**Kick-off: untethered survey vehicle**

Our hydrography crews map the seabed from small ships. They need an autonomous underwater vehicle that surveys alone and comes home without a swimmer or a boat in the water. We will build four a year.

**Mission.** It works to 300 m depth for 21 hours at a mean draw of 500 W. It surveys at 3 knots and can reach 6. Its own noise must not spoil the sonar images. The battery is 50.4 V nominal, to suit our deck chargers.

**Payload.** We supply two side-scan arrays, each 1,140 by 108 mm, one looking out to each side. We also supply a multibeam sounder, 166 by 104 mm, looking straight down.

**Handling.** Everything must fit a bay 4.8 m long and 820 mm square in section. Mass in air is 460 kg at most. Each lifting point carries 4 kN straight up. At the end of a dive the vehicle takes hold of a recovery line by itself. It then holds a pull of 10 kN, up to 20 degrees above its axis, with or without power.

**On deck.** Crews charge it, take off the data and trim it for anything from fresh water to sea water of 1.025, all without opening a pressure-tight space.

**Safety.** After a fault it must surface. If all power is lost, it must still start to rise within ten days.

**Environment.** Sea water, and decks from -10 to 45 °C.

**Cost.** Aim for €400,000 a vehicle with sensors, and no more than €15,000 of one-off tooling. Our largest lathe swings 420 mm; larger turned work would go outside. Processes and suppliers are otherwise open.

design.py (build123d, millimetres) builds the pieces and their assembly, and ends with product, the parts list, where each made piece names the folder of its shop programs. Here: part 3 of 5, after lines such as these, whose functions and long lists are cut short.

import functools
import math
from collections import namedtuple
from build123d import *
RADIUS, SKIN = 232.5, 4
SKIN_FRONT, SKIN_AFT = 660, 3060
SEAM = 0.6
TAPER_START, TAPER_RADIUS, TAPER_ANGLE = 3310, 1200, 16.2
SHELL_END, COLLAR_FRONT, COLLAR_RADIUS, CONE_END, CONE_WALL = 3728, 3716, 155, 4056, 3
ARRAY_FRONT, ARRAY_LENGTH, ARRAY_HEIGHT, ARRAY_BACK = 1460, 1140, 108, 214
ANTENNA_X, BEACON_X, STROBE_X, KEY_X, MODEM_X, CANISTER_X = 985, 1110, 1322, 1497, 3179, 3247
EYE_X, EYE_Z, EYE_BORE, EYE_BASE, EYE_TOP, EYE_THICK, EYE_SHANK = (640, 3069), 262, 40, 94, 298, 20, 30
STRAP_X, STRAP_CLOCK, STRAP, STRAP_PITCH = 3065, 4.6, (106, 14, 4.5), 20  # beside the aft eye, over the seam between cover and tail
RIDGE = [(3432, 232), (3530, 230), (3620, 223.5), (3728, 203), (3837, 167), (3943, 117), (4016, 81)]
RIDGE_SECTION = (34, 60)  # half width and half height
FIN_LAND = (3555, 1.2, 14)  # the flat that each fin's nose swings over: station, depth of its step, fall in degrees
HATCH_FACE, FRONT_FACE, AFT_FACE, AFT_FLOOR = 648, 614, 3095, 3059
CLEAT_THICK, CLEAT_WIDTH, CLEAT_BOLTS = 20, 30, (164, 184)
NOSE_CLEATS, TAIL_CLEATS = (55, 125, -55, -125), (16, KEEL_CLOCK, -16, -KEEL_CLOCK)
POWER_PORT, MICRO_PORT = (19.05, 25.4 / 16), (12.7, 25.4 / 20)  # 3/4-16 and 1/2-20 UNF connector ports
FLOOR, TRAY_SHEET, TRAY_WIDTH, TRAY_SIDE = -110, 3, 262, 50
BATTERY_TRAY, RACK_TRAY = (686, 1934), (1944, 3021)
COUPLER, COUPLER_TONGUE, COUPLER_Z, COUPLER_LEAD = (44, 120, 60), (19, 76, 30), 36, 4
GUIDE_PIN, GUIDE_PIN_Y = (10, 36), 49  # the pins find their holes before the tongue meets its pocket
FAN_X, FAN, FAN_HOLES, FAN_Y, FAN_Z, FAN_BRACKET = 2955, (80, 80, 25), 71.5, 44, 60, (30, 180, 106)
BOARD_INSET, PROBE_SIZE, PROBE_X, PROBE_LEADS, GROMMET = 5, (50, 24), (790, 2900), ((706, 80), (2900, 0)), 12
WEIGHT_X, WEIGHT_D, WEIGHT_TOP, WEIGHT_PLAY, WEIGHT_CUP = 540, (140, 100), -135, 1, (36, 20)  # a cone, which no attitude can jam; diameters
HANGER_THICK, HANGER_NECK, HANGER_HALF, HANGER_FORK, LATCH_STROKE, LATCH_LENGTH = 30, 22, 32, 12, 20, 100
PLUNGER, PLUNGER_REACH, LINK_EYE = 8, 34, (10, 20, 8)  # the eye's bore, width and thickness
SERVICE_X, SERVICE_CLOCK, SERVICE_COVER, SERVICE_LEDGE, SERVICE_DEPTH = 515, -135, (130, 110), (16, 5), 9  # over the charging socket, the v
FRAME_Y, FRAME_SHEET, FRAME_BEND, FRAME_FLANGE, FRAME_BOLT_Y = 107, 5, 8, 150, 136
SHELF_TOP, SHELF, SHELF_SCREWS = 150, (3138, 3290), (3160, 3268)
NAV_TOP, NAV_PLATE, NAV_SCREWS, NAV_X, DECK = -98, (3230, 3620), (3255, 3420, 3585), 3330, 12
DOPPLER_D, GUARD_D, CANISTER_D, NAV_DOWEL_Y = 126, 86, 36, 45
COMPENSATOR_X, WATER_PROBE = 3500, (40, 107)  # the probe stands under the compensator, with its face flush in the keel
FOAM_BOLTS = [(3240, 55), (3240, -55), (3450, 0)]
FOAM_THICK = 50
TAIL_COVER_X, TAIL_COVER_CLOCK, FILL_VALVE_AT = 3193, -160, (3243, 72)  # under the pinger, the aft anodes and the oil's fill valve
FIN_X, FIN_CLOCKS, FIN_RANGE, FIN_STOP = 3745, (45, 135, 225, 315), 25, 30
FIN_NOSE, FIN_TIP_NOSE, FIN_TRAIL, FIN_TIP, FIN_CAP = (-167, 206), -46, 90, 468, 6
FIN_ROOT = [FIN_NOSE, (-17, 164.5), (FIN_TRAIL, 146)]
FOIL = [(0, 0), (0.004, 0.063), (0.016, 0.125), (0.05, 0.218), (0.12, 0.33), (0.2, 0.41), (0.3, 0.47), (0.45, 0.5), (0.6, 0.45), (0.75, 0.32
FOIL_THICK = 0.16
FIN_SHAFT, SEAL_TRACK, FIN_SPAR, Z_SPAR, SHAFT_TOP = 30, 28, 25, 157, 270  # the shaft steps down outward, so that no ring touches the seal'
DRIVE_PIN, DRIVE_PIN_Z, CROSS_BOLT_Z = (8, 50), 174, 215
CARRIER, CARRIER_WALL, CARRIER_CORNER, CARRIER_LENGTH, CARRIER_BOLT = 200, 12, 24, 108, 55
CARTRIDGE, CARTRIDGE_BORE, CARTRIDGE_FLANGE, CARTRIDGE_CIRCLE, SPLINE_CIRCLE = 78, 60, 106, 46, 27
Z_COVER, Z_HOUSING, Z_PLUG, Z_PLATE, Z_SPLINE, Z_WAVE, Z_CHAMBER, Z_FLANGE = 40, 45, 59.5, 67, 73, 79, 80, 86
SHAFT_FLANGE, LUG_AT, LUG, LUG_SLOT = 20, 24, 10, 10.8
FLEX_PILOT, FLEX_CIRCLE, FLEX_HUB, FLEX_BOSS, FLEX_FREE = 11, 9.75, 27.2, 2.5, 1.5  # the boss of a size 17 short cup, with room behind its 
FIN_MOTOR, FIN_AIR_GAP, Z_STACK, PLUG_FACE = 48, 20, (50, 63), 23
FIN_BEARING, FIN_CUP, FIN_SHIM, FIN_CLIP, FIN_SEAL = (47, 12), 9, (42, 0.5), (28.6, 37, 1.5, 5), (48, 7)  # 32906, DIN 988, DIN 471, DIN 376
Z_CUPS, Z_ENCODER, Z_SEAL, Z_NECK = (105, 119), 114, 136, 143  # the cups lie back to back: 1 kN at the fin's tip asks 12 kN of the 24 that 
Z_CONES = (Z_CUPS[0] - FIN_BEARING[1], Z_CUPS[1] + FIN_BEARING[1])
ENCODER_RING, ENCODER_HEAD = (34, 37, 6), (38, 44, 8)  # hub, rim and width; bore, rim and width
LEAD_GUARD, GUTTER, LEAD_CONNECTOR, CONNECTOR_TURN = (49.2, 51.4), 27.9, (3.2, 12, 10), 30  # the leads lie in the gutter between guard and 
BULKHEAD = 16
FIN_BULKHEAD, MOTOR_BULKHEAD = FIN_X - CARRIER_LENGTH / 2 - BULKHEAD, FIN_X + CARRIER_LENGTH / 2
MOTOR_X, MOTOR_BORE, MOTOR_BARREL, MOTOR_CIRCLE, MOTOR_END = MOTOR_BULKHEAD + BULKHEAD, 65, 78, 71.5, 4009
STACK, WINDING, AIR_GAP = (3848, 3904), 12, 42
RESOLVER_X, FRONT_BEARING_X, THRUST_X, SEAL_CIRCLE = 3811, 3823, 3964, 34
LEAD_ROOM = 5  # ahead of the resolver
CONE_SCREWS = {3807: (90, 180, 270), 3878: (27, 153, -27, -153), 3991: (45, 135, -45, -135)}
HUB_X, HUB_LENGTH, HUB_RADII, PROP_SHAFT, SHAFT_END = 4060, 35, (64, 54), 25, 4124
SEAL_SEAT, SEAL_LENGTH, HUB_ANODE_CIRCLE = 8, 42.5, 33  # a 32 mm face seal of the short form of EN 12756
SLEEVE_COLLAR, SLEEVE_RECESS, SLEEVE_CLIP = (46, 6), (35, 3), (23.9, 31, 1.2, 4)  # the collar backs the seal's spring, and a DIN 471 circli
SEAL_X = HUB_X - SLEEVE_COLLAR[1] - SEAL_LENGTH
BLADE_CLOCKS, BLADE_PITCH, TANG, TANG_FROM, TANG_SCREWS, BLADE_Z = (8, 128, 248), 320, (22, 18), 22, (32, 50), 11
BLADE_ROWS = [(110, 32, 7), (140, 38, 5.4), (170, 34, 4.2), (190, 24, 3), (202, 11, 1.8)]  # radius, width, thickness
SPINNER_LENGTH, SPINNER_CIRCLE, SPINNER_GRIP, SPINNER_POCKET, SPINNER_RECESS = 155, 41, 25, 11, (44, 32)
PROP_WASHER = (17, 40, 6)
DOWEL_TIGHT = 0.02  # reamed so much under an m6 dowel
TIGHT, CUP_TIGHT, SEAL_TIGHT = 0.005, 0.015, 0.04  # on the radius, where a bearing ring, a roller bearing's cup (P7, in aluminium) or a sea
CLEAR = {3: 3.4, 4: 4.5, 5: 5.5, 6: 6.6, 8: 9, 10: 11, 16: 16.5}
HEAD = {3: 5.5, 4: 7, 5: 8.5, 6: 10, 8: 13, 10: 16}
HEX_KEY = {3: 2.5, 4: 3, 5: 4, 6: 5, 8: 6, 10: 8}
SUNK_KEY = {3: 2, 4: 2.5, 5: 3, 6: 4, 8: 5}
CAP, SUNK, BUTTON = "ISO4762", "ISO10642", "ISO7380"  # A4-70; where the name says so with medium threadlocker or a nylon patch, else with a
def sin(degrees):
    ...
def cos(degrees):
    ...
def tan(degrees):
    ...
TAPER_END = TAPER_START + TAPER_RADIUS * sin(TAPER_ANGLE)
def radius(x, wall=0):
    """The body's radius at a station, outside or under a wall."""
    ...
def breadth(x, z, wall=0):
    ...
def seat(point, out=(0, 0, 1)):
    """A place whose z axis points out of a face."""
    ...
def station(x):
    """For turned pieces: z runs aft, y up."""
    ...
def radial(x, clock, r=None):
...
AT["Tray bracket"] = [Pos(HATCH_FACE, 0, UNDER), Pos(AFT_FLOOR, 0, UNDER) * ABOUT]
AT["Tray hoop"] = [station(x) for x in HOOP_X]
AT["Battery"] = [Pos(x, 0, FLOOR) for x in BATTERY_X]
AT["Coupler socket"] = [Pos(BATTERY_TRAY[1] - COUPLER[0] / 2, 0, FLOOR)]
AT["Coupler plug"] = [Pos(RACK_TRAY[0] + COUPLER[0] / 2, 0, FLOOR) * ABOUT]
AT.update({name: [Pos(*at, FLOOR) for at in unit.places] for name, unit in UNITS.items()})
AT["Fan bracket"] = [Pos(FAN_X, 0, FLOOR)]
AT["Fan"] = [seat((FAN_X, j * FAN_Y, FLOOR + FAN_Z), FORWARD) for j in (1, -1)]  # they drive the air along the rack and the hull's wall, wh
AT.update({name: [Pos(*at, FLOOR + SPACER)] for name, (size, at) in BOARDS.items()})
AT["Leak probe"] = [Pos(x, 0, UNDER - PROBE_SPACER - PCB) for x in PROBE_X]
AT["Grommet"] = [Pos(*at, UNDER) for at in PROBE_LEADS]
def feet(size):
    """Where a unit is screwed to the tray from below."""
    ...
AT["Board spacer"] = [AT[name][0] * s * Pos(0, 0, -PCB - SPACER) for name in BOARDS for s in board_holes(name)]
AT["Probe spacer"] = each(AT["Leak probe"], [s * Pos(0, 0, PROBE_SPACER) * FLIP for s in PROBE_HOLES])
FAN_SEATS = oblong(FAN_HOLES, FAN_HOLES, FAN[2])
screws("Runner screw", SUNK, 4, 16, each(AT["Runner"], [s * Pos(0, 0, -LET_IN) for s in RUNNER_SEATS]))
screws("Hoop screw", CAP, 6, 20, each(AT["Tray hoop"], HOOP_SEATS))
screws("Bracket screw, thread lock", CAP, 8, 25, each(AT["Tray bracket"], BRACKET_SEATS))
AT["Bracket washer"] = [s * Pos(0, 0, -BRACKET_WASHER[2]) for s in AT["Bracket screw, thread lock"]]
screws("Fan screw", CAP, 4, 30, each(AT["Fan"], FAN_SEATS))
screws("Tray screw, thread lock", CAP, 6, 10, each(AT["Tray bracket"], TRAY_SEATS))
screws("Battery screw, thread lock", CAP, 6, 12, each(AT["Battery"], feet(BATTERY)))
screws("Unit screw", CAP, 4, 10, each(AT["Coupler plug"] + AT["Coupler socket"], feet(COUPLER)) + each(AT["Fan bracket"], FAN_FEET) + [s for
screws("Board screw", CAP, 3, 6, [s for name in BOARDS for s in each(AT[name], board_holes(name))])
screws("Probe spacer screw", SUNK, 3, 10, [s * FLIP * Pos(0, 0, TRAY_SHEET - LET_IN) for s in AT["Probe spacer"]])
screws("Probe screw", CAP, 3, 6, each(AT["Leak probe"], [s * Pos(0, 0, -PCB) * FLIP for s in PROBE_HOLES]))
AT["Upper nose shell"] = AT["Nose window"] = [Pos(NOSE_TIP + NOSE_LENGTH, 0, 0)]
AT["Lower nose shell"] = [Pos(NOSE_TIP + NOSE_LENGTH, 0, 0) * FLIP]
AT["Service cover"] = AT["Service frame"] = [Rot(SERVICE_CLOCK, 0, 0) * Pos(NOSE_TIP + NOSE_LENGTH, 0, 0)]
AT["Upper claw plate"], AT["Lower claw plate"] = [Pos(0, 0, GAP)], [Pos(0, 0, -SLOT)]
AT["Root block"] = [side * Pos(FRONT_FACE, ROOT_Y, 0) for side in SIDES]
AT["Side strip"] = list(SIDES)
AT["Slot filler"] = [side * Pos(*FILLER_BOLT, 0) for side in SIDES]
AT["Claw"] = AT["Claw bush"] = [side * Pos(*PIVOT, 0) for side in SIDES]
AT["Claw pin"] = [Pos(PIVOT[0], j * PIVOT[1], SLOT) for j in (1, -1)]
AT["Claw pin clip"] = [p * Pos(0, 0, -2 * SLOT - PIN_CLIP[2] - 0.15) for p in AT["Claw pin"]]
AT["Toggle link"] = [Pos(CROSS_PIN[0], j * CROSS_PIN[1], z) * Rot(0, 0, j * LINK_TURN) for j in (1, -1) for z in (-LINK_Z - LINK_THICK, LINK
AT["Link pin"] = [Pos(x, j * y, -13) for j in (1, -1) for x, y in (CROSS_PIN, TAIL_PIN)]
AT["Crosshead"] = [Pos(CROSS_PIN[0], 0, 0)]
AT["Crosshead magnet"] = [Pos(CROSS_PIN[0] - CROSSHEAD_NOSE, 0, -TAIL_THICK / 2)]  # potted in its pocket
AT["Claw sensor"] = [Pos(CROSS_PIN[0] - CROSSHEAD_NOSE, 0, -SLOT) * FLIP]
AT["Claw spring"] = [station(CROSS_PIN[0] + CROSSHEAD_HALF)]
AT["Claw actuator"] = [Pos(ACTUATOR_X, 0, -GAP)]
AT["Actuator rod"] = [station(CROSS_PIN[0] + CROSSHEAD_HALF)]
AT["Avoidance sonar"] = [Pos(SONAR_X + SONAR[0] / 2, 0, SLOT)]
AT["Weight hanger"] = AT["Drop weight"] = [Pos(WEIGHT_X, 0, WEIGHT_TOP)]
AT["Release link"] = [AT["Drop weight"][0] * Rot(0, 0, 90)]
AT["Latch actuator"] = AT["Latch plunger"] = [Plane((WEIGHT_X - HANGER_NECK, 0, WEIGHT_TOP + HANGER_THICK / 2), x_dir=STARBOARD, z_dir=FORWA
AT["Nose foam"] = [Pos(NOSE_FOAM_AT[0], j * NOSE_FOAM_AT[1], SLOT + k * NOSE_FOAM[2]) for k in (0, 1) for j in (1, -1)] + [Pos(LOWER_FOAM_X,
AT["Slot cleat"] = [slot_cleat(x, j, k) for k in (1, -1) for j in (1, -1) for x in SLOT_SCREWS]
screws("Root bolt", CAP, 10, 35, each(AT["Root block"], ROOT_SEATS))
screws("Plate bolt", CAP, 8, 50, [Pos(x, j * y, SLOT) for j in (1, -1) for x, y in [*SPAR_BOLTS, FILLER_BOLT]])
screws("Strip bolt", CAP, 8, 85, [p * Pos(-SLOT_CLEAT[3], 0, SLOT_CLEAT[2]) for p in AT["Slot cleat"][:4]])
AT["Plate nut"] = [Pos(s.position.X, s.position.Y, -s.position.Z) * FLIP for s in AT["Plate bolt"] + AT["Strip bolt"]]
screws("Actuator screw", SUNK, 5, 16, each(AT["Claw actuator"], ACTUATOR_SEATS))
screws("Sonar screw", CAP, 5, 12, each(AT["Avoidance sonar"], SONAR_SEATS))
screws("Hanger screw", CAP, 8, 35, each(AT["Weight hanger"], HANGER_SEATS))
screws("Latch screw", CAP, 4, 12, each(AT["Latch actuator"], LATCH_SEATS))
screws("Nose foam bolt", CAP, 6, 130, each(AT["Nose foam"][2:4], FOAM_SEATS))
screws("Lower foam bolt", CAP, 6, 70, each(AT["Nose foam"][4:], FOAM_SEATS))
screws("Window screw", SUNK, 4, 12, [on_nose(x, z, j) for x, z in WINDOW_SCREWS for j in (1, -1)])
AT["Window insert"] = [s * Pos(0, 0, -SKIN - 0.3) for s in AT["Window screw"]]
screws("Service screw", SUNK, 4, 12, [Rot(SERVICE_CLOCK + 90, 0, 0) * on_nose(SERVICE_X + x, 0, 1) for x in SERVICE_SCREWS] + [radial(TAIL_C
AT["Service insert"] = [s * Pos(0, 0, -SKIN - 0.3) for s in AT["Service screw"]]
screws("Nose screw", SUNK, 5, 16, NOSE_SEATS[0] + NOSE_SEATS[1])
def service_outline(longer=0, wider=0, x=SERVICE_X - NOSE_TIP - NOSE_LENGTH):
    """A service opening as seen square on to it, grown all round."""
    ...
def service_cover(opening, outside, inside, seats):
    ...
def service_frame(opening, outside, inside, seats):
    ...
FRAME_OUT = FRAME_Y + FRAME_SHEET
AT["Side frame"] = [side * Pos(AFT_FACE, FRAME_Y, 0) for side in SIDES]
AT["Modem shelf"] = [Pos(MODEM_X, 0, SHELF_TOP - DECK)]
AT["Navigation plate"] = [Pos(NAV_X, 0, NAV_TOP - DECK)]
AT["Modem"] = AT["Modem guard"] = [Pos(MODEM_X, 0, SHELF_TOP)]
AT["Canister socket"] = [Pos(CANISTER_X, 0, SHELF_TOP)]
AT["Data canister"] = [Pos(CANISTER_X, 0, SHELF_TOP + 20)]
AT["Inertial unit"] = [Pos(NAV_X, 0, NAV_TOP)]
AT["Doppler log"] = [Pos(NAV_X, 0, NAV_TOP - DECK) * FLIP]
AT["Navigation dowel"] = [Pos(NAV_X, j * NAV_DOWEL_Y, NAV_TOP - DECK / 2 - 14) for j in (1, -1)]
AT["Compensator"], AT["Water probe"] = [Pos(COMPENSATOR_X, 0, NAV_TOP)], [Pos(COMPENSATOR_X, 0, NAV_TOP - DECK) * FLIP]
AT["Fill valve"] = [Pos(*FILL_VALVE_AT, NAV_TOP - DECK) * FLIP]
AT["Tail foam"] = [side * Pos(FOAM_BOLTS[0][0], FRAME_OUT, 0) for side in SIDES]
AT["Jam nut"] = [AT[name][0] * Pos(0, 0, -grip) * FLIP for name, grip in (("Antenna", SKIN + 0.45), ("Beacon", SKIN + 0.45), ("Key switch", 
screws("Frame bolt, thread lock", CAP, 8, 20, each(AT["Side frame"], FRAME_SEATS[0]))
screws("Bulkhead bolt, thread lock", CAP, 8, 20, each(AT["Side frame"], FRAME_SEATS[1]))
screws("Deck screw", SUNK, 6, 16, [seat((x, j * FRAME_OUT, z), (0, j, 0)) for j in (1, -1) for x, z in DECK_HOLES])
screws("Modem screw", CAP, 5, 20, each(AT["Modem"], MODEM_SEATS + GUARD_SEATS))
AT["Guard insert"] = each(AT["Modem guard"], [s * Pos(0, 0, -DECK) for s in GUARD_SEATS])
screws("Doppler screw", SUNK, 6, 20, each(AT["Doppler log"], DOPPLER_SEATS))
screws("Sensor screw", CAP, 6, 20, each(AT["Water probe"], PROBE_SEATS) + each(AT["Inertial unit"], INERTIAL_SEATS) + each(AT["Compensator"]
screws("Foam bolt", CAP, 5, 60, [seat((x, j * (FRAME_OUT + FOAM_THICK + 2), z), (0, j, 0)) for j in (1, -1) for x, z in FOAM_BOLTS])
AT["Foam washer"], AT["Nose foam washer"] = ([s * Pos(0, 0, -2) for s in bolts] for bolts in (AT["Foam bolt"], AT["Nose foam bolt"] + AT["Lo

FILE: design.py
@piece
def make_modem_guard():
    """A collar with two crossed hoops over the modem's dome."""
    r, rim, top = GUARD_D / 2, RADIUS - SHELF_TOP, 300 - SHELF_TOP
    with BuildPart() as part:
        revolve(outline([(r - 8, rim), (r, rim), (r - 4, rim + 32), Via((25, top - 9)), (0, top), (0, top - 8), Via((20, top - 15)), (r - 11, rim + 30)], Plane.XZ), Axis.Z)
        with BuildSketch():
            Rectangle(GUARD_D + 2, 10)
            Rectangle(10, GUARD_D + 2)
        extrude(amount=top + 1, mode=Mode.INTERSECT)
        revolve(outline(ring(GUARD_D - 22, GUARD_D, 0, rim), Plane.XZ), Axis.Z)
        insert_holes(seats_of("Guard insert", "Modem guard"), 5, 12)
    return part.part


@piece
def make_tail_foam():
    origin = FOAM_BOLTS[0][0]
    half = [(3200, 32), (3122, 32), *((x, round(breadth(x, FRAME_OUT + FOAM_THICK, SKIN + 3))) for x in (3122, 3370, 3520, 3630))]
    with BuildPart() as part:
        extrude(outline(mirrored([(x - origin, z, 11) for x, z in half]), Plane.XZ), -FOAM_THICK)
        holes([seat((x - origin, FOAM_THICK, z), STARBOARD) for x, z in FOAM_BOLTS], 7, FOAM_THICK)
    return part.part


# ================================================================ fin drives
FINS = [Rot(a, 0, 0) * Pos(FIN_X, 0, 0) for a in FIN_CLOCKS]
up_fin = lambda z=0: [p * Pos(0, 0, z) for p in FINS]
Z_SEAT, Z_PILOT = CARRIER / 2, Z_PLATE + 3.2
AT["Fin bulkhead"] = [station(FIN_BULKHEAD)]
AT["Fin carrier"] = FINS[:1]
for fin_piece in ("Fin housing", "Fin shaft", "Motor plate", "Cartridge cover", "Fin motor stator", "Fin motor rotor", "Circular spline", "Flexspline", "Wave generator", "Fin", "Fin tip"):
    AT[fin_piece] = FINS

AT["Fin bearing inner"] = AT["Fin bearing outer"] = each(FINS, [Pos(0, 0, Z_CUPS[0]) * FLIP, Pos(0, 0, Z_CUPS[1])])
AT["Encoder ring"] = AT["Encoder head"] = up_fin(Z_ENCODER)
AT["Fin shim"], AT["Fin circlip"] = up_fin(Z_CONES[1]), up_fin(Z_CONES[1] + FIN_SHIM[1])  # the shim is picked for 0.02 to 0.05 of end play
AT["Fin seal"], AT["Cartridge O-ring"], AT["Lead guard"] = up_fin(Z_SEAL), up_fin(Z_HOUSING + 3.85), up_fin(Z_HOUSING)
AT["Lead connector"] = each(FINS, [Rot(0, 0, CONNECTOR_TURN) * Pos(LEAD_GUARD[1] / 2 + 0.2 + LEAD_CONNECTOR[0] / 2, 0, Z_PLATE) * FLIP])
PLUG_SEAT, BARB_SEAT = seat((2 - CARTRIDGE / 2, 0, Z_PLUG), FORWARD), seat((-32, 0, Z_ENCODER), FORWARD)
AT["Drive pin"] = each(FINS, [seat((-DRIVE_PIN[1] / 2, 0, DRIVE_PIN_Z), AFT)])
MOTOR_PORTS = {"resolver": seat((MOTOR_BULKHEAD, 0, 0), FORWARD), "motor": seat((MOTOR_BULKHEAD, 0, -38), FORWARD), "oil": seat((MOTOR_BULKHEAD, 0, 37), FORWARD)}
AT["Drive plug"] = [*each(FINS, [PLUG_SEAT]), MOTOR_PORTS["resolver"]]
AT["Motor plug"] = [MOTOR_PORTS["motor"], POWER_SEAT]
AT["Hose barb"] = [*each(FINS, [BARB_SEAT]), MOTOR_PORTS["oil"]]
BLEED_SEAT = seat((0, 0, Z_COVER), DOWN)
MOTOR_BLEEDS = [radial(x, clock, MOTOR_BARREL) for x, clock in ((STACK[0] - 10, 0), (STACK[1] + 7, 0), (STACK[0] - 10, 180))]  # over both ends of the stator, and a drain
AT["Bleed plug"] = each(FINS, [BLEED_SEAT * Pos(0, 0, 3)]) + MOTOR_BLEEDS

CARTRIDGE_SEATS = circle(CARTRIDGE_CIRCLE, 4, Z_SEAT + 8, 45)
SPLINE_HOLES = circle(SPLINE_CIRCLE, 12, Z_PLATE, 0, -1)
SPLINE_SEATS = [SPLINE_HOLES[k] for k in (2, 3, 4, 8, 9, 10)]
FLEX_SEATS = circle(FLEX_CIRCLE, 8, Z_FLANGE - FLEX_BOSS, 22.5, -1)
MOTOR_SEATS = circle(11, 3, Z_SPLINE)
COVER_SEATS = circle((CARTRIDGE + CARTRIDGE_BORE) / 4, 4, Z_COVER, 45, -1)
LEAD_WAY, OIL_WAY = (-SPLINE_CIRCLE, 0), (SPLINE_CIRCLE, 0)  # the encoder's lead and the oil pass the gear here
AT["Lead grommet"] = each(FINS, [Pos(*LEAD_WAY, Z_PLATE)])
CHAMBER_BAYS = [(0, FIN_STOP - math.degrees((LUG_SLOT - LUG) / 2 / LUG_AT), Z_CONES[0] - 0.5), (180, 6, Z_CHAMBER + 4)]  # for the stop lug, and for the oil: middle, half angle, top
QUARTERS = [Rot(90 * k, 0, 0) for k in range(4)]
carrier_seats = lambda x: each(QUARTERS, [seat((x, j * CARRIER_BOLT, Z_SEAT - CARRIER_WALL / 2), (x, 0, 0)) for j in (1, -1)])


def foil_chord(z):
    return FIN_TRAIL - FIN_NOSE[0] - (FIN_TIP_NOSE - FIN_NOSE[0]) * (z - FIN_NOSE[1]) / (FIN_TIP - FIN_NOSE[1])


CROSS_SEAT = seat((0, -16.5, CROSS_BOLT_Z), PORTSIDE)
TIP_SEAT = Pos(0, 0, FIN_TIP + FIN_CAP)
screws("Cartridge screw", CAP, 6, 20, each(FINS, CARTRIDGE_SEATS))
screws("Spline screw", CAP, 3, 20, each(FINS, SPLINE_SEATS))
screws("Flexspline screw, thread lock", CAP, 4, 8, each(FINS, FLEX_SEATS))
screws("Fin motor screw", SUNK, 3, 10, each(FINS, MOTOR_SEATS))
screws("Cover screw", SUNK, 3, 12, each(FINS, COVER_SEATS))
screws("Carrier screw", SUNK, 6, 30, each(AT["Fin carrier"], carrier_seats(-CARRIER_LENGTH / 2 - BULKHEAD)))
screws("Motor bolt", CAP, 6, 30, each(AT["Fin carrier"], carrier_seats(CARRIER_LENGTH / 2 + BULKHEAD)))
screws("Fin screw, nylon patch", SUNK, 6, 25, each(FINS, [CROSS_SEAT]))
screws("Tip screw", SUNK, 6, 20, each(FINS, [TIP_SEAT]))


def rim(x0, x1, origin, wall):
    """A conical rim that bears the shell or the cone."""
    return [(radius(x, wall) - 0.05, x - origin) for x in (x0, x1)]


@piece
def make_fin_bulkhead():
    with BuildPart() as part:
        revolve(section([(75, 0), *rim(FIN_BULKHEAD, FIN_BULKHEAD + BULKHEAD, FIN_BULKHEAD, SKIN), (75, BULKHEAD)]), Axis.Z)
        clearance(seats_of("Carrier screw", "Fin bulkhead"), 6, BULKHEAD, sunk=True)
        tapped(seats_of("Bulkhead bolt, thread lock", "Fin bulkhead"), 8, BULKHEAD, below=FRAME_SHEET, through=True)
        holes(circle(Z_ENCODER + 4, 4, 0, 45, -1), 24, BULKHEAD)
        tapped(within(AT["Fin bulkhead"][0], [s for s in AT["Tail screw"] if s.position.X > FIN_BULKHEAD]), 5, 13.5, below=SKIN)
    return part.part


@piece
def make_fin_carrier():
    with BuildPart() as part:
        with BuildSketch(Plane.YZ):
            RectangleRounded(CARRIER, CARRIER, CARRIER_CORNER)
            RectangleRounded(CARRIER - 2 * CARRIER_WALL, CARRIER - 2 * CARRIER_WALL, CARRIER_CORNER - CARRIER_WALL, mode=Mode.SUBTRACT)
        extrude(amount=CARRIER_LENGTH / 2, both=True)
        with BuildSketch(*(Plane(q * Pos(0, 0, Z_SEAT)) for q in QUARTERS)):
            Circle(CARTRIDGE / 2)
            Rectangle(CARRIER_LENGTH, PLUG_FACE + 1, align=(Align.MAX, Align.CENTER))  # lets the cartridge's plug pass
        extrude(amount=-CARRIER_WALL - 1, mode=Mode.SUBTRACT)
        tapped(each(QUARTERS, CARTRIDGE_SEATS), 6, CARRIER_WALL, below=8, through=True)
        tapped(carrier_seats(-CARRIER_LENGTH / 2) + carrier_seats(CARRIER_LENGTH / 2), 6, 16)
    return part.part


def chamber_bay(middle, half):
    with BuildSketch(Plane.XY.offset(Z_CHAMBER)) as sketch:
        SlotArc(Edge.make_circle(LUG_AT, start_angle=-half, end_angle=half).rotate(Axis.Z, middle), LUG_SLOT)
    return sketch.sketch


@piece
def make_fin_housing():
    body, bore, cup, seal, (low, high) = CARTRIDGE / 2 - 0.05, CARTRIDGE_BORE / 2, FIN_BEARING[0] / 2 - CUP_TIGHT, FIN_SEAL[0] / 2 - TIGHT, Z_CUPS
    head, step = ENCODER_HEAD[1] / 2, Z_ENCODER - ENCODER_HEAD[2] / 2
    with BuildPart() as part:
        revolve(section([(bore + 0.6, Z_HOUSING), (body - 0.5, Z_HOUSING), (body, Z_HOUSING + 0.5), (body, Z_SEAT), (CARTRIDGE_FLANGE / 2, Z_SEAT), (CARTRIDGE_FLANGE / 2, Z_SEAT + 8), (33, Z_SEAT + 8), (33, Z_CONES[1]), (27.5, Z_SEAL + 1),
                         (27.5, Z_NECK - 1.5), (26, Z_NECK), (seal + 0.4, Z_NECK), (seal, Z_NECK - 1), (seal, Z_SEAL), (cup + 0.2, Z_SEAL), (cup + 0.2, high + FIN_CUP + 1), (cup, high + FIN_CUP), (cup, high), (head, high), (head, step),
                         (head - 1.5, step), (head - 1.5, low), (cup, low), (cup, low - FIN_CUP), (cup + 0.2, low - FIN_CUP - 1), (cup + 0.2, Z_CHAMBER), (bore, Z_CHAMBER), (bore, Z_HOUSING + 1.6)]), Axis.Z)  # seats for two 32906 cups
        for middle, half, top in CHAMBER_BAYS:
            extrude(chamber_bay(middle, half), top - Z_CHAMBER, dir=UP, mode=Mode.SUBTRACT)
        with Locations(PLUG_SEAT):
            Cylinder(PLUG_FACE / 2, 5, align=UPWARD, mode=Mode.SUBTRACT)
        with Locations(BARB_SEAT):
            Cylinder(5, 5, align=UPWARD, mode=Mode.SUBTRACT)
        clearance(CARTRIDGE_SEATS, 6, 8)
        tapped(COVER_SEATS, 3, 8.5, below=Z_HOUSING - Z_COVER)
        tapped(SPLINE_SEATS, 3, 8.5, below=Z_CHAMBER - Z_PLATE)
        holes([seat((*LEAD_WAY, Z_CHAMBER), DOWN)], 4, Z_ENCODER - Z_CHAMBER, through=False)
        tapped([PLUG_SEAT], MICRO_PORT[0], 8, through=True, pitch=MICRO_PORT[1])
        tapped([BARB_SEAT], 5, 10, through=True)
    return part.part


@piece
def make_fin_shaft():
    """The inner cone is pressed on; encoder ring and outer cone slide on, and the seal runs on a smaller track."""
    r, slip, track, spar = FIN_SHAFT / 2 + TIGHT, FIN_SHAFT / 2 - 0.015, SEAL_TRACK / 2, FIN_SPAR / 2 - 0.04
    flange, pilot, hub, shoulder = LUG_AT + LUG / 2 + 0.5, FLEX_PILOT / 2 - 0.005, FLEX_HUB / 2 - 0.1, Z_CONES[0]
    groove = o_groove(slip, FIN_CLIP[0] / 2, Z_CONES[1] + FIN_SHIM[1] - 0.1, FIN_CLIP[2] + 0.1)  # for DIN 471 30
    with BuildPart() as part:
        revolve(section([(0, Z_FLANGE - 2), (pilot - 0.4, Z_FLANGE - 2), (pilot, Z_FLANGE - 1.6), (pilot, Z_FLANGE), (hub, Z_FLANGE), (hub, Z_FLANGE + FLEX_FREE), (flange, Z_FLANGE + FLEX_FREE),
                         (flange, shoulder - 1), (17.5, shoulder - 1), (17.5, shoulder), (r, shoulder), (r, Z_CUPS[0] - 0.5), (slip, Z_CUPS[0]), *groove, (slip, Z_SEAL - 0.9), (track, Z_SEAL + 0.1),
                         (track, Z_SPAR - 4), (spar, Z_SPAR), (spar, SHAFT_TOP - 2), (spar - 1, SHAFT_TOP), (0, SHAFT_TOP)]), Axis.Z)
        with BuildSketch() as plan:  # the flange keeps one lug, which stops the fin in its housing
            Circle(SHAFT_FLANGE)
            SlotCenterPoint((LUG_AT / 2, 0), (LUG_AT, 0), LUG)
            fillet(plan.vertices().sort_by_distance((SHAFT_FLANGE, 0, 0))[:2], 2.6)
        extrude(amount=SHAFT_TOP, mode=Mode.INTERSECT)
        tapped(FLEX_SEATS, 4, 6.6, below=FLEX_BOSS)
        holes([seat((spar, 0, DRIVE_PIN_Z), AFT)], DRIVE_PIN[0] - DOWEL_TIGHT, FIN_SPAR, ream=True)
        tapped([seat((0, -spar, CROSS_BOLT_Z), PORTSIDE)], 6, FIN_SPAR, through=True)
    return part.part


@piece
def make_motor_plate():
    with BuildPart() as part:
        revolve(section([(8, Z_PLATE), (CARTRIDGE_BORE / 2 - 0.02, Z_PLATE), (CARTRIDGE_BORE / 2 - 0.02, Z_SPLINE - 0.5), (CARTRIDGE_BORE / 2 - 0.5, Z_SPLINE), (3, Z_SPLINE), (3, Z_PILOT), (8, Z_PILOT)]), Axis.Z)
        clearance([s * Pos(0, 0, Z_PLATE - Z_SPLINE) * FLIP for s in SPLINE_SEATS] + [Pos(*at, Z_SPLINE) for at in (LEAD_WAY, OIL_WAY)], 3, Z_SPLINE - Z_PLATE)
        clearance(MOTOR_SEATS, 3, Z_SPLINE - Z_PLATE, sunk=True)
    return part.part


@piece
def make_cartridge_cover():
    land, recess, z = CARTRIDGE_BORE / 2 - 0.03, LEAD_GUARD[1] / 2 + 0.1, Z_HOUSING
    with BuildPart() as part:
        revolve(section([(0, Z_COVER), (CARTRIDGE / 2 - 0.1, Z_COVER), (CARTRIDGE / 2 - 0.1, z), (land, z), (land, z + 2.5), (28.45, z + 2.5), (28.45, z + 5.2), (land, z + 5.2), (land, z + 6.5), (land - 0.4, z + 7.5),
                         (recess + 0.8, z + 7.5), (recess, z + 6), (recess, z), (0, z)]), Axis.Z)
        clearance(COVER_SEATS, 3, z - Z_COVER, sunk=True)
        tapped([BLEED_SEAT], 8, z - Z_COVER, through=True, pitch=1)
    return part.part


@piece
def make_lead_guard():
    """Keeps the leads off the rotor's bell. It stands on the heads of the spline screws, and the cover centres it; the air passes its holes."""
    inside, outside = LEAD_GUARD
    with BuildPart() as part:
        revolve(section(ring(inside, outside, 0, Z_PLATE - 3.1 - Z_HOUSING)), Axis.Z)
        holes([seat((0, j * outside / 2, 9), (0, j, 0)) for j in (1, -1)], 3, (outside - inside) / 2)
    return part.part


# ================================================================ fins
def foil(z):
    """The fin's section at a radius."""
    chord = foil_chord(z)
    side = [(FIN_TRAIL - chord * (1 - u), v * FOIL_THICK * chord) for u, v in FOIL]
    with BuildSketch(Plane.XY.offset(z)) as sketch:
        with BuildLine():
            Spline(mirrored(side[::-1]))
            Line(side[-1], (side[-1][0], -side[-1][1]))
        make_face()
    return sketch.sketch


FIN_BLANK = FIN_ROOT[-1][1] - 6


@piece
def make_fin():
    with BuildPart() as part:
        loft([foil(FIN_BLANK), foil(FIN_TIP)], ruled=True)
        front, knee, back = FIN_ROOT
        ahead = (front[0] - 50, front[1] + 50 * (front[1] - knee[1]) / (knee[0] - front[0]))
        extrude(outline([ahead, knee, back, (back[0] + 10, back[1]), (back[0] + 10, 100), (ahead[0], 100)], Plane.XZ), 40, both=True, mode=Mode.SUBTRACT)
        with BuildSketch(Plane.XY.offset(DRIVE_PIN_Z + DRIVE_PIN[0] / 2 + 0.5)):
            SlotCenterToCenter(DRIVE_PIN[1], DRIVE_PIN[0] + 0.05)
        extrude(amount=-30, mode=Mode.SUBTRACT)
        holes([seat((0, 0, 160), DOWN)], FIN_SPAR, SHAFT_TOP + 2 - 160, through=False, lead=5)
        holes([CROSS_SEAT * Pos(0, 0, 1.5)], CLEAR[6], 9, sink=2.24 * 6 + 3)
        tapped([TIP_SEAT], 6, 16, below=FIN_CAP)
    return part.part


@piece
def make_fin_tip():
    with BuildPart() as part:
        extrude(foil(FIN_TIP), FIN_CAP, dir=UP)
        clearance([TIP_SEAT], 6, FIN_CAP, sunk=True)
    return part.part


# ================================================================ propeller drive
AT["Motor bulkhead"], AT["Motor housing"], AT["Seal carrier"] = ([station(x)] for x in (MOTOR_BULKHEAD, MOTOR_X, MOTOR_END))
AT["Propeller stator"] = AT["Propeller rotor"] = [station(STACK[0])]
AT["Resolver stator"] = AT["Resolver rotor"] = [station(RESOLVER_X)]
AT["Front bearing inner"] = AT["Front bearing outer"] = [station(FRONT_BEARING_X)]
AT["Thrust bearing inner"] = AT["Thrust bearing outer"] = [station(THRUST_X), station(THRUST_X + 15)]
SLEEVE_X = THRUST_X + 30
AT["Seal sleeve"], AT["Face seal seat"], AT["Face seal ring"] = ([station(x)] for x in (SLEEVE_X, SEAL_X, SEAL_X + SEAL_SEAT))
AT["Sleeve circlip"] = [station(HUB_X - SLEEVE_RECESS[1] + 0.05)]
AT["Motor O-ring"], AT["Carrier O-ring"], AT["Shaft O-ring"] = ([station(x)] for x in (MOTOR_X + 6, MOTOR_END - 6.35, SLEEVE_X + 20))
PROP = Rot(BLADE_CLOCKS[0], 0, 0) * station(HUB_X)
AT["Propeller shaft"] = AT["Propeller hub"] = [PROP]
KEY, KEY_Z = (8, 7, 25), 3  # DIN 6885 A 8 x 7 x 25
AT["Propeller key"] = [PROP * Pos(0, -PROP_SHAFT / 2 + 4, KEY_Z + KEY[2] / 2)]
BLADES = [Rot(0, 0, a - BLADE_CLOCKS[0] + 90) for a in BLADE_CLOCKS]
AT["Blade"] = [PROP * turn * Pos(0, 0, BLADE_Z) for turn in BLADES]
AT["Hub anode"] = [PROP * turn * Rot(0, 0, 60) * seat((HUB_ANODE_CIRCLE, 0, 0), DOWN) for turn in BLADES]
AT["Propeller washer"], AT["Propeller nut"], AT["Spinner"] = ([station(HUB_X + HUB_LENGTH + x)] for x in (0, PROP_WASHER[2], 0))
TANG_SEATS = [seat((r, 0, -TANG[1] / 2), DOWN) for r in TANG_SCREWS]
SPINNER_SEATS = circle(SPINNER_CIRCLE, 4, SPINNER_GRIP, 45)
screws("Housing screw", CAP, 6, 30, each(AT["Motor bulkhead"], circle(MOTOR_CIRCLE, 6, out=-1)))
screws("Seal screw", CAP, 5, 25, each(AT["Seal carrier"], circle(SEAL_CIRCLE, 4, 16)))
screws("Blade screw, thread lock", SUNK, 5, 30, each(AT["Blade"], TANG_SEATS))
screws("Spinner screw, thread lock", CAP, 5, 35, each(AT["Spinner"], SPINNER_SEATS))
screws("Cone screw, thread lock", BUTTON, 5, 12, [radial(x, a) for x, clocks in CONE_SCREWS.items() for a in clocks])


def cone_seats(name, low, high):
    return within(AT[name][0], [s for s in AT["Cone screw, thread lock"] if low < s.position.X < high])


@piece
def make_motor_bulkhead():
    land, resolver, bearing = MOTOR_BORE - 0.03, RESOLVER_X - LEAD_ROOM - MOTOR_BULKHEAD, FRONT_BEARING_X - MOTOR_BULKHEAD
    port = lambda name: within(AT["Motor bulkhead"][0], [MOTOR_PORTS[name]])
    with BuildPart() as part:
        revolve(section([(0, 0), *rim(MOTOR_BULKHEAD, MOTOR_X, MOTOR_BULKHEAD, CONE_WALL), (land, BULKHEAD), *o_groove(land, MOTOR_BORE - 2.35, BULKHEAD + 4, 4), (land, 27), (land - 0.5, 28), (28, 28),
                         (28, bearing + 13), (21.5, bearing + 13), (21, bearing + 12.5), (21, bearing - 0.5), (18.5, bearing - 0.5), (18.5, resolver), (0, resolver)]), Axis.Z)  # seat for a 6004 bearing
        clearance(seats_of("Housing screw", "Motor bulkhead"), 6, BULKHEAD)
        clearance([s * Pos(0, 0, -BULKHEAD) * FLIP for s in seats_of("Motor bolt", "Motor bulkhead")], 6, BULKHEAD)
        holes(circle(105, 4, 0, 45, -1), 24, BULKHEAD)
        tapped(port("resolver"), MICRO_PORT[0], resolver, through=True, pitch=MICRO_PORT[1])
        tapped(port("motor"), POWER_PORT[0], 28, through=True, pitch=POWER_PORT[1])
        tapped(port("oil"), 5, 28, through=True)
        tapped(cone_seats("Motor bulkhead", MOTOR_BULKHEAD, MOTOR_X), 5, 11, below=CONE_WALL)
    return part.part


@piece
def make_motor_housing():
    z = lambda x: x - MOTOR_X
    rib = lambda x, r: [(r, z(x - 9)), *rim(x - 9, x + 7, MOTOR_X, CONE_WALL), (r, z(x + 7))]
    first, second = list(CONE_SCREWS)[1:]
    floor = z(STACK[1] + WINDING + 3)
    with BuildPart() as part:
        revolve(section([(MOTOR_BORE + 0.8, 0), (MOTOR_BARREL, 0), *rib(first, MOTOR_BARREL), (MOTOR_BARREL, floor + 10), (42, floor + 10), *rib(second, 42), (42, z(MOTOR_END)), (26.6, z(MOTOR_END)), (26, z(MOTOR_END) - 1.6),
                         (26, z(THRUST_X)), (22.5, z(THRUST_X)), (22.5, floor), (MOTOR_BORE - 2, floor), (MOTOR_BORE - 2, z(STACK[1])), (MOTOR_BORE, z(STACK[1])), (MOTOR_BORE, 2.2)]), Axis.Z)  # seat for two 7205 bearings
        for bolt in seats_of("Motor bolt", "Motor housing"):  # a way for the driver, and for the water
            with BuildSketch(Plane.XY.offset(z(first - 9))):
                SlotCenterPoint((bolt.position.X * 1.15, bolt.position.Y * 1.15), (bolt.position.X, bolt.position.Y), 16)
            extrude(amount=16, mode=Mode.SUBTRACT)
        tapped(seats_of("Housing screw", "Motor housing"), 6, 16, below=BULKHEAD)
        tapped(seats_of("Seal screw", "Motor housing"), 5, 11, below=16)
        tapped(within(AT["Motor housing"][0], MOTOR_BLEEDS), 8, MOTOR_BARREL - MOTOR_BORE + 2, through=True, pitch=1)
        tapped(cone_seats("Motor housing", MOTOR_X, MOTOR_END), 5, 11, below=CONE_WALL)
    return part.part

@piece
def make_propeller_shaft():
    z = lambda x: x - HUB_X
    r, thread = PROP_SHAFT / 2, HUB_LENGTH - 4
    with BuildPart() as part:
        revolve(section([(0, z(RESOLVER_X)), (5.5, z(RESOLVER_X)), (5.98, z(RESOLVER_X + 0.5)), (5.98, z(FRONT_BEARING_X)), (9.5, z(FRONT_BEARING_X)), (10 + TIGHT, z(FRONT_BEARING_X + 0.5)), (10 + TIGHT, z(FRONT_BEARING_X + 12)),
                         (12.5, z(FRONT_BEARING_X + 12)), (12.5, z(STACK[0] - 2.5)), (14.98, z(STACK[0])), (14.98, z(STACK[1])), (18, z(STACK[1])), (18, z(STACK[1] + 8)), (15.5, z(STACK[1] + 8)), (15.5, z(THRUST_X)), (r + TIGHT, z(THRUST_X)),
                         (r + TIGHT, z(SLEEVE_X - 0.5)), (r - 0.015, z(SLEEVE_X)), *o_groove(r - 0.015, r - 1.55, z(SLEEVE_X + 18.65), 2.7), *o_groove(r - 0.015, SLEEVE_CLIP[0] / 2, -SLEEVE_RECESS[1], SLEEVE_CLIP[2] + 0.1),
                         (r - 0.015, thread - 1), (r - 1, thread), *o_groove(8, 6.5, thread, 3.5)[1:],
                         (8, z(SHAFT_END) - 1.5), (6.5, z(SHAFT_END)), (0, z(SHAFT_END))]), Axis.Z)
        with BuildSketch(Plane((0, 4 - r, KEY_Z + KEY[2] / 2), x_dir=UP, z_dir=PORTSIDE)):
            SlotOverall(KEY[2], KEY[0])
        extrude(amount=5, mode=Mode.SUBTRACT)
    return part.part


@piece
def make_seal_carrier():
    """The motor's oil reaches the face seal through the thrust bearings, so the seal bears only the compensator's 0.4 bar at any depth."""
    land, front, floor = 25.97, SLEEVE_X - MOTOR_END, SEAL_X - MOTOR_END
    with BuildPart() as part:
        revolve(section([(22.5, front), (land - 0.4, front), (land, front + 1), *o_groove(land, 24.45, -7.7, 2.7), (land, 0), (42, 0), (42, 16), (24.6, 16), (24 - SEAL_TIGHT, 14.5), (24 - SEAL_TIGHT, floor), (18, floor),
                         (18, front + 6)]), Axis.Z)
        clearance(seats_of("Seal screw", "Seal carrier"), 5, 16)
    return part.part


@piece
def make_seal_sleeve():
    length, r, collar, recess = HUB_X - SLEEVE_X, PROP_SHAFT / 2, SLEEVE_COLLAR[0] / 2, SLEEVE_RECESS[0] / 2
    back, floor = length - SLEEVE_COLLAR[1], length - SLEEVE_RECESS[1]
    with BuildPart() as part:
        revolve(section([(r + 0.5, 0), (15.5, 0), (16 + SEAL_TIGHT, 1.5), (16 + SEAL_TIGHT, back), (collar, back), (collar, length - 0.5), (collar - 0.5, length), (recess, length), (recess, floor), (r, floor), (r, 1.5)]), Axis.Z)
    return part.part


# ================================================================ propeller
@piece
def make_propeller_hub():
    r = PROP_SHAFT / 2
    with BuildPart() as part:
        revolve(section([(r + 0.5, 0), (HUB_RADII[0], 0), (HUB_RADII[1], HUB_LENGTH), (r, HUB_LENGTH), (r, 0.5)]), Axis.Z)
        for turn in BLADES:
            extrude(outline(mirrored([(TANG_FROM - 0.5, TANG[0] / 2 + 0.05, 5.5), (80, TANG[0] / 2 + 0.05)]), Plane(turn)), BLADE_Z + TANG[1] / 2, mode=Mode.SUBTRACT)
        with Locations((0, -r - 3.3, 0)):
            Box(KEY[0], 8, HUB_LENGTH, align=(Align.CENTER, Align.MIN, Align.MIN), mode=Mode.SUBTRACT)
        tapped(seats_of("Blade screw, thread lock", "Propeller hub"), 5, HUB_LENGTH - BLADE_Z - TANG[1] / 2, below=TANG[1], through=True)
        tapped(seats_of("Spinner screw, thread lock", "Propeller hub"), 5, 13.5, below=SPINNER_GRIP)
        tapped(seats_of("Hub anode", "Propeller hub"), 6, 11)
    return part.part


def blade_section(r, width, thick, twist=1, edge=1.2):
    """Two arcs between blunt edges, set at the pitch angle of that radius."""
    rise = twist * width / 2 * BLADE_PITCH / (2 * math.pi * r)
    skin = lambda side: [(-width / 2, rise + side * edge / 2), (0, side * max(edge, thick) / 2), (width / 2, -rise + side * edge / 2)]
    with BuildSketch(Plane.YZ.offset(r)) as sketch:
        with BuildLine():
            Spline(skin(1))
            Line(skin(1)[2], skin(-1)[2])
            Spline(skin(-1)[::-1])
            Line(skin(-1)[0], skin(1)[0])
        make_face()
    return sketch.sketch


BLADE_ROOT = HUB_RADII[0] - 2


@piece
def make_blade():
    rows = [blade_section(BLADE_ROOT, *TANG, 0, TANG[1]), blade_section(BLADE_ROOT + 12, TANG[0] + 0.5, 12.5, 0.55, 8), blade_section(BLADE_ROOT + 24, TANG[0] + 2, 9, 0.9, 3.5), *(blade_section(*row) for row in BLADE_ROWS)]
    with BuildPart() as part:
        loft(rows)
        extrude(outline(mirrored([(TANG_FROM, TANG[0] / 2, 6), (BLADE_ROOT, TANG[0] / 2)])), TANG[1] / 2, both=True)
        clearance(TANG_SEATS, 5, TANG[1], sunk=True)
    return part.part


@piece
def make_spinner():
    r, depth = SPINNER_RECESS[0] / 2, SPINNER_RECESS[1]
    with BuildPart() as part:
        revolve(section([(r, 0), (HUB_RADII[1], 0), (10, SPINNER_LENGTH - 7.5), Via((6.2, SPINNER_LENGTH - 2)), (0, SPINNER_LENGTH), (0, depth), (r, depth)]), Axis.Z)
        with BuildSketch(Plane.XY.offset(SPINNER_GRIP)):
            with PolarLocations(SPINNER_CIRCLE + 10, 4, 45):
                SlotCenterToCenter(20, SPINNER_POCKET)
        extrude(amount=45, mode=Mode.SUBTRACT)
        clearance([s * Pos(0, 0, -SPINNER_GRIP) * FLIP for s in SPINNER_SEATS], 5, SPINNER_GRIP)
    return part.part


# ================================================================ tail skin
AT["Port tail shell"] = AT["Starboard tail shell"] = [Pos(TAPER_START, 0, 0)]
AT["Tail cover"] = AT["Tail cover frame"] = [Rot(TAIL_COVER_CLOCK, 0, 0) * Pos(TAPER_START, 0, 0)]
AT["End cone"] = [Plane((CONE_END, 0, 0), x_dir=PORTSIDE, z_dir=FORWARD).location]
AT["Fore fairing"] = AT["Aft fairing"] = [Pos(SHELL_END, 0, 0)]
FAIRING_GRIP = 10
FAIRING_SEATS = [[radial(x, a) * Pos(0, 0, FAIRING_GRIP) for x in (3570, 3650) for a in (3.5, -3.5)], [radial(x, 0) * Pos(0, 0, FAIRING_GRIP) for x in (3780, 3910)]]
screws("Tail screw", SUNK, 5, 16, [radial(AFT_FACE + CLEAT_THICK / 2, a) for a in TAIL_CLEATS] + [radial(FIN_BULKHEAD + BULKHEAD / 2 + 2.5, a) for a in (22, 160, -22, -160)])
screws("Fairing screw", CAP, 3, 16, FAIRING_SEATS[0] + FAIRING_SEATS[1])
AT["Shell insert"] = [s * Pos(0, 0, -FAIRING_GRIP) for s in FAIRING_SEATS[0]]
AT["Eye strap"] = [radial(STRAP_X, j * STRAP_CLOCK) for j in (1, -1)]
STRAP_SEATS = [Pos((k - 1.5) * STRAP_PITCH, 0, STRAP[2]) for k in range(4)]
screws("Strap screw", CAP, 4, 8, each(AT["Eye strap"], STRAP_SEATS))
AT["Strap insert"] = each(AT["Eye strap"], [s * Pos(0, 0, -STRAP[2]) for s in STRAP_SEATS[2:]])
TAIL_HOLES = [(MODEM_X, GUARD_D + 4, 1), (CANISTER_X, CANISTER_D + 4, 1), (NAV_X, DOPPLER_D + 6, -1), (COMPENSATOR_X, WATER_PROBE[0] + 6, -1)]  # station, diameter, top or keel
TAIL_NOTCH = mirrored([(SKIN_AFT - 20 - TAPER_START, EYE_NOTCH), (AFT_FACE + EYE_SHANK + 4 - TAPER_START, EYE_NOTCH, 5.5)])


def tail_opening(longer=0, wider=0):
    return service_outline(longer, wider, TAIL_COVER_X - TAPER_START)


def fin_land(clock):
    """The plane of the flat under a fin, about the start of the taper, with the flat's outline on it."""
    x, step, fall = FIN_LAND
    return outline(mirrored([(0, 45, 8), (150, 45, 8)]), Plane(Rot(clock, 0, 0) * Pos(x - TAPER_START, 0, radius(x) - step) * Rot(0, fall, 0)))


def tail_body(wall, front, aft, turn=0):
    """The solid tail under a wall, about the start of its taper."""
    arc = lambda a: ((TAPER_RADIUS - wall) * sin(a), RADIUS - TAPER_RADIUS + (TAPER_RADIUS - wall) * cos(a))
    front, end = front - TAPER_START, aft - TAPER_START
    half = outline([(front, 0), (front, RADIUS - wall), arc(0), Via(arc(TAPER_ANGLE / 2)), arc(TAPER_ANGLE), (end, radius(aft, wall)), (end, 0)], Plane.XY.rotated((turn, 0, 0)))
    return Solid.revolve(half.face(), 360, Axis.X)


@piece
def tail_shell(side):
    """Side -1 is port."""
    mine = lambda name: [s for s in within(Pos(TAPER_START, 0, 0), AT[name]) if s.position.Y * side > 1]
    with BuildPart() as part:
        add(tail_body(0, SKIN_AFT + SEAM / 2, SHELL_END, 90 + 90 * side))
        add(tail_body(SKIN, SKIN_AFT - 10, SHELL_END + 10, 90 + 90 * side), mode=Mode.SUBTRACT)
        split(bisect_by=Plane((0, side * SEAM / 2, 0), z_dir=(0, side, 0)))
        extrude(outline(TAIL_NOTCH), RADIUS + 1, mode=Mode.SUBTRACT)
        for x, d, way in TAIL_HOLES:
            with Locations(seat((x - TAPER_START, 0, 0), (0, 0, way))):
                Cylinder(d / 2, RADIUS + 1, align=UPWARD, mode=Mode.SUBTRACT)
        for clock in FIN_CLOCKS[1 + side : 3 + side]:
            extrude(fin_land(clock), SKIN, mode=Mode.SUBTRACT)
        if side > 0:
            extrude(Rot(TAIL_COVER_CLOCK, 0, 0) * tail_opening(), RADIUS + 1, mode=Mode.SUBTRACT)
        clearance(mine("Tail screw"), 5, SKIN, sunk=True)
        holes(mine("Shell insert"), 4, SKIN)
        holes(mine("Strap insert"), 5, SKIN)
    return part.part


def make_port_tail_shell():
    return tail_shell(-1)


def make_starboard_tail_shell():
    return tail_shell(1)


@piece
def make_eye_strap():
    with BuildPart() as part:
        with BuildSketch():
            SlotOverall(*STRAP[:2])
        extrude(amount=STRAP[2])
        clearance(STRAP_SEATS, 4, STRAP[2])
    return part.part


@piece
def make_tail_cover():
    """Flush in the belly, to starboard."""
    outside, inside = (tail_body(wall, SKIN_AFT, SHELL_END, -90) for wall in (0, SKIN + 0.1))
    with BuildPart() as part:
        service_cover(tail_opening, outside, inside, seats_of("Service screw", "Tail cover")[2:])
    return part.part


@piece
def make_tail_cover_frame():
    """Bonded under the shell, as a ledge for the cover."""
    outside, inside = (tail_body(wall, SKIN_AFT, SHELL_END, -90) for wall in (SKIN + 0.1, SKIN + SERVICE_DEPTH))
    with BuildPart() as part:
        service_frame(tail_opening, outside, inside, seats_of("Service insert", "Tail cover frame")[2:])
    return part.part


def cone_wall(wall):
    """One face of the end cone, from its centre hole to its collar."""
    knee = CONE_END - TAPER_END - (radius(TAPER_END, wall) - COLLAR_RADIUS + wall) / tan(TAPER_ANGLE)
    return [(44, wall), (radius(CONE_END - wall, wall), wall, 9 - wall), (COLLAR_RADIUS - wall, knee, 23 - wall), (COLLAR_RADIUS - wall, CONE_END - COLLAR_FRONT)]


SHAFT_SLOT = SEAL_TRACK + 4


@piece
def make_end_cone():
    with BuildPart() as part:
        revolve(section([*cone_wall(0), *cone_wall(CONE_WALL)[::-1]]), Axis.Z)
        with BuildSketch(Plane.XY.offset(CONE_END - FIN_X - SHAFT_SLOT / 2)):
            with PolarLocations(COLLAR_RADIUS, 4, 45):
                Rectangle(30, SHAFT_SLOT)
        extrude(amount=60, mode=Mode.SUBTRACT)
        clearance(seats_of("Cone screw, thread lock", "End cone"), 5, CONE_WALL)
        tapped(within(AT["End cone"][0], FAIRING_SEATS[1]), 3, CONE_WALL, below=FAIRING_GRIP, through=True)
    return part.part


@functools.cache
def ridge_body():
    with BuildPart() as body:
        for x, top in RIDGE:
            with BuildSketch(Plane((x - SHELL_END, 0, top - RIDGE_SECTION[1]), x_dir=DOWN, z_dir=AFT)):
                Ellipse(*RIDGE_SECTION[::-1])
        loft()
    return body.part


@piece
def fairing(aft):
    """The dorsal fairing is parted where the end cone comes off."""
    ridge, hull = ridge_body(), Pos(TAPER_START - SHELL_END, 0, 0) * tail_body(-0.1, SKIN_AFT, CONE_END, -90)
    with BuildPart() as part:
        add(ridge)
        split(bisect_by=Plane.YZ.offset(SEAM * aft), keep=Keep.TOP if aft else Keep.BOTTOM)
        add(hull, mode=Mode.SUBTRACT)
        mine = within(AT["Fore fairing"][0], FAIRING_SEATS[aft])
        holes(mine, 7, 40, below=-40, flat=True, through=False)
        clearance(mine, 3, FAIRING_GRIP)
    return part.part


def make_fore_fairing():
    return fairing(0)


def make_aft_fairing():
    return fairing(1)


# ================================================================ bought parts, drawn simply
@piece
def make_screw(name):
    standard, d, length, _ = SCREWS[name]
    shank = [(0, -length), (0.4 * d, -length), (d / 2, 0.1 * d - length)]
    top, key, head = {CAP: (d, HEX_KEY[d], [(d / 2, 0), (HEAD[d] / 2, 0), (HEAD[d] / 2, 0.9 * d), (HEAD[d] / 2 - 0.1 * d, d), (0, d)]),
                      SUNK: (0, SUNK_KEY.get(d), [(d / 2, -0.62 * d), (1.12 * d, 0), (0, 0)]),
                      BUTTON: (0.55 * d, SUNK_KEY.get(d), [(d / 2, 0), (0.95 * d, 0), (0.95 * d, 0.08 * d), (0.8 * d, 0.33 * d), (0.4 * d, 0.55 * d), (0, 0.55 * d)])}[standard]
    with BuildPart() as part:
        revolve(outline(shank + head, Plane.XZ), Axis.Z)
        extrude(hexagon(key, top), -0.4 * d, mode=Mode.SUBTRACT)
    return part.part


@piece
def make_nut(size, across, height, collar=0):
    with BuildPart() as part:
        extrude(hexagon(across), height)
        Cylinder(0.44 * across, height + collar, align=UPWARD)
        Hole(size / 2)
    return part.part


@piece
def make_ring(inside, outside, length, z=0, edge=0.3):
    """Washers, seals, bearing rings, magnet rings."""
    with BuildPart() as part:
        revolve(outline(ring(inside, outside, z, z + length), Plane.XZ), Axis.Z)
        if edge and length > 5:
            chamfer(part.edges().filter_by(GeomType.CIRCLE), edge)
    return part.part


@piece
def make_o_ring(bore, gland, cord):
    """Stretched 1 to 2% onto the floor of its groove; a bore of this radius squeezes it."""
    with BuildPart() as part:
        Torus(bore - gland + cord / 2, cord / 2)
    return part.part


@piece
def make_grommet():
    r, t = GROMMET / 2, TRAY_SHEET
    with BuildPart() as part:
        revolve(outline([(3.5, -2.5), (r - 0.5, -2.5), (r + 0.7, 0), (r, 0), (r, t), (r + 1.5, t), (r + 1.5, t + 2, 1), (3.5, t + 2)], Plane.XZ), Axis.Z)
    return part.part


@piece
def make_dowel(d, length):
    with BuildPart() as part:
        Cylinder(d / 2, length, align=UPWARD)
        chamfer(part.edges().filter_by(GeomType.CIRCLE), d / 10)
    return part.part


@piece
def make_clip(groove, outside, thick, mouth):
    with BuildPart() as part:
        revolve(outline(ring(groove, outside, 0, thick), Plane.XZ), Axis.Z)
        Box(outside, mouth, 3 * thick, align=(Align.MIN, Align.CENTER, Align.CENTER), mode=Mode.SUBTRACT)
    return part.part


@piece
def make_fitting(thread, pitch, screwed, across, collar, d, length, dome=0):
    """Whatever screws in by one stud: connectors, valves, barbs, anodes and small sensors."""
    with BuildPart() as part:
        revolve(outline([(0, 0), (d / 2, 0), (d / 2, length, dome) if dome else (d / 2, length), (0, length)], Plane.XZ), Axis.Z)
        if across:
            extrude(hexagon(across), collar)
        stud(thread, screwed, pitch)
    return part.part


@piece
def make_spacer(length, male):
    with BuildPart() as part:
        extrude(hexagon(5.5), length)
        tapped([Pos(0, 0, length)], 3, 6)
        if male:
            stud(3, 5)
        else:
            tapped([FLIP], 3, 9)
    return part.part

@piece
def make_unit(size, screw=4):
    """A boxed unit with cooling ribs on its flanks, tapped underneath."""
    length, width, height = size
    with BuildPart() as part:
        Box(*size, align=UPWARD)
        fillet(part.edges().filter_by(Axis.Z), 4)
        if height > 75:
            with Locations(*(Pos(0, j * width / 2, height * k / 5) for j in (1, -1) for k in (2, 3, 4))):
                Box(length - 30, 6, 6, mode=Mode.SUBTRACT)
        tapped(feet(size), screw, screw + 6, below=TRAY_SHEET)
    return part.part


@piece
def make_coupler(plug):
    """Each half faces along x. The pin half's insert floats 3 each way."""
    (deep, width, height), (pin, long), lead = COUPLER_TONGUE, GUIDE_PIN, COUPLER_LEAD
    face, gap = Plane.YZ.offset(COUPLER[0] / 2).shift_origin((COUPLER[0] / 2, 0, COUPLER_Z)), RACK_TRAY[0] - BATTERY_TRAY[1]
    pins = [face.location * Pos(j * GUIDE_PIN_Y, 0) for j in (1, -1)]
    with BuildPart() as part:
        Box(*COUPLER, align=UPWARD)
        with BuildSketch(face):
            Rectangle(width + 0.4 * (not plug), height + 0.4 * (not plug))
        if plug:
            extrude(amount=gap + deep)
            chamfer(part.edges().group_by(Axis.X)[-1], lead / 2)
            with Locations(*pins):
                Cylinder(pin / 2, gap + long - 2 * lead, align=UPWARD)
                with Locations((0, 0, gap + long - 2 * lead)):
                    Cone(pin / 2, pin / 2 - lead + 0.5, 2 * lead, align=UPWARD)
        else:
            extrude(amount=-deep - 1, mode=Mode.SUBTRACT)
            chamfer(part.faces().sort_by(Axis.X)[-1].inner_wires()[0].edges(), lead / 2)
            holes(pins, pin + 0.2, long + 1, sink=pin + lead, flat=True, through=False)
        tapped(feet(COUPLER), 4, 10, below=TRAY_SHEET)
    return part.part


@piece
def make_fan():
    side, _, thick = FAN
    with BuildPart() as part:
        with BuildSketch():
            RectangleRounded(side, side, 3)
            Circle(side / 2 - 2, mode=Mode.SUBTRACT)
            Circle(side / 5)
            with PolarLocations(side / 3, 7):
                Rectangle(side / 3, 4)
        extrude(amount=thick)
        clearance(FAN_SEATS, 4, thick)
    return part.part


@piece
def make_bleed_plug():
    with BuildPart() as part:
        stud(8, 8, 1)
        extrude(hexagon(4), -4, mode=Mode.SUBTRACT)
    return part.part


@piece
def make_release_link():
    """Its neck corrodes through in the sea, so the weight falls after a week even if all power is lost."""
    bore, width, thick = LINK_EYE
    middle = (HANGER_THICK + PLUNGER - bore) / 2
    with BuildPart() as part:
        with BuildSketch(Plane.XZ):
            SlotCenterPoint((0, middle - 3), (0, middle), width)
            with Locations((0, middle)):
                Circle(bore / 2, mode=Mode.SUBTRACT)
        extrude(amount=thick / 2, both=True)
        with Locations((0, 0, -WEIGHT_CUP[1])):
            Cylinder(7, WEIGHT_CUP[1] - 4, align=UPWARD)
            Cylinder(thick / 2 - 0.5, WEIGHT_CUP[1], align=UPWARD)
        stud(8, 12, z=-WEIGHT_CUP[1])
    return part.part


@piece
def make_sonar_array():
    half = ARRAY_HEIGHT / 2
    edge = math.sqrt(RADIUS**2 - half**2) - ARRAY_BACK
    with BuildPart() as part:
        extrude(outline([(-half, 0), (half, 0), (half, edge), Via((0, RADIUS - ARRAY_BACK)), (-half, edge)], Plane.YZ), ARRAY_LENGTH)
        holes(ARRAY_SEATS, 11, 12, below=-12, flat=True, through=False)
        clearance(ARRAY_SEATS, 6, 8)
    return part.part
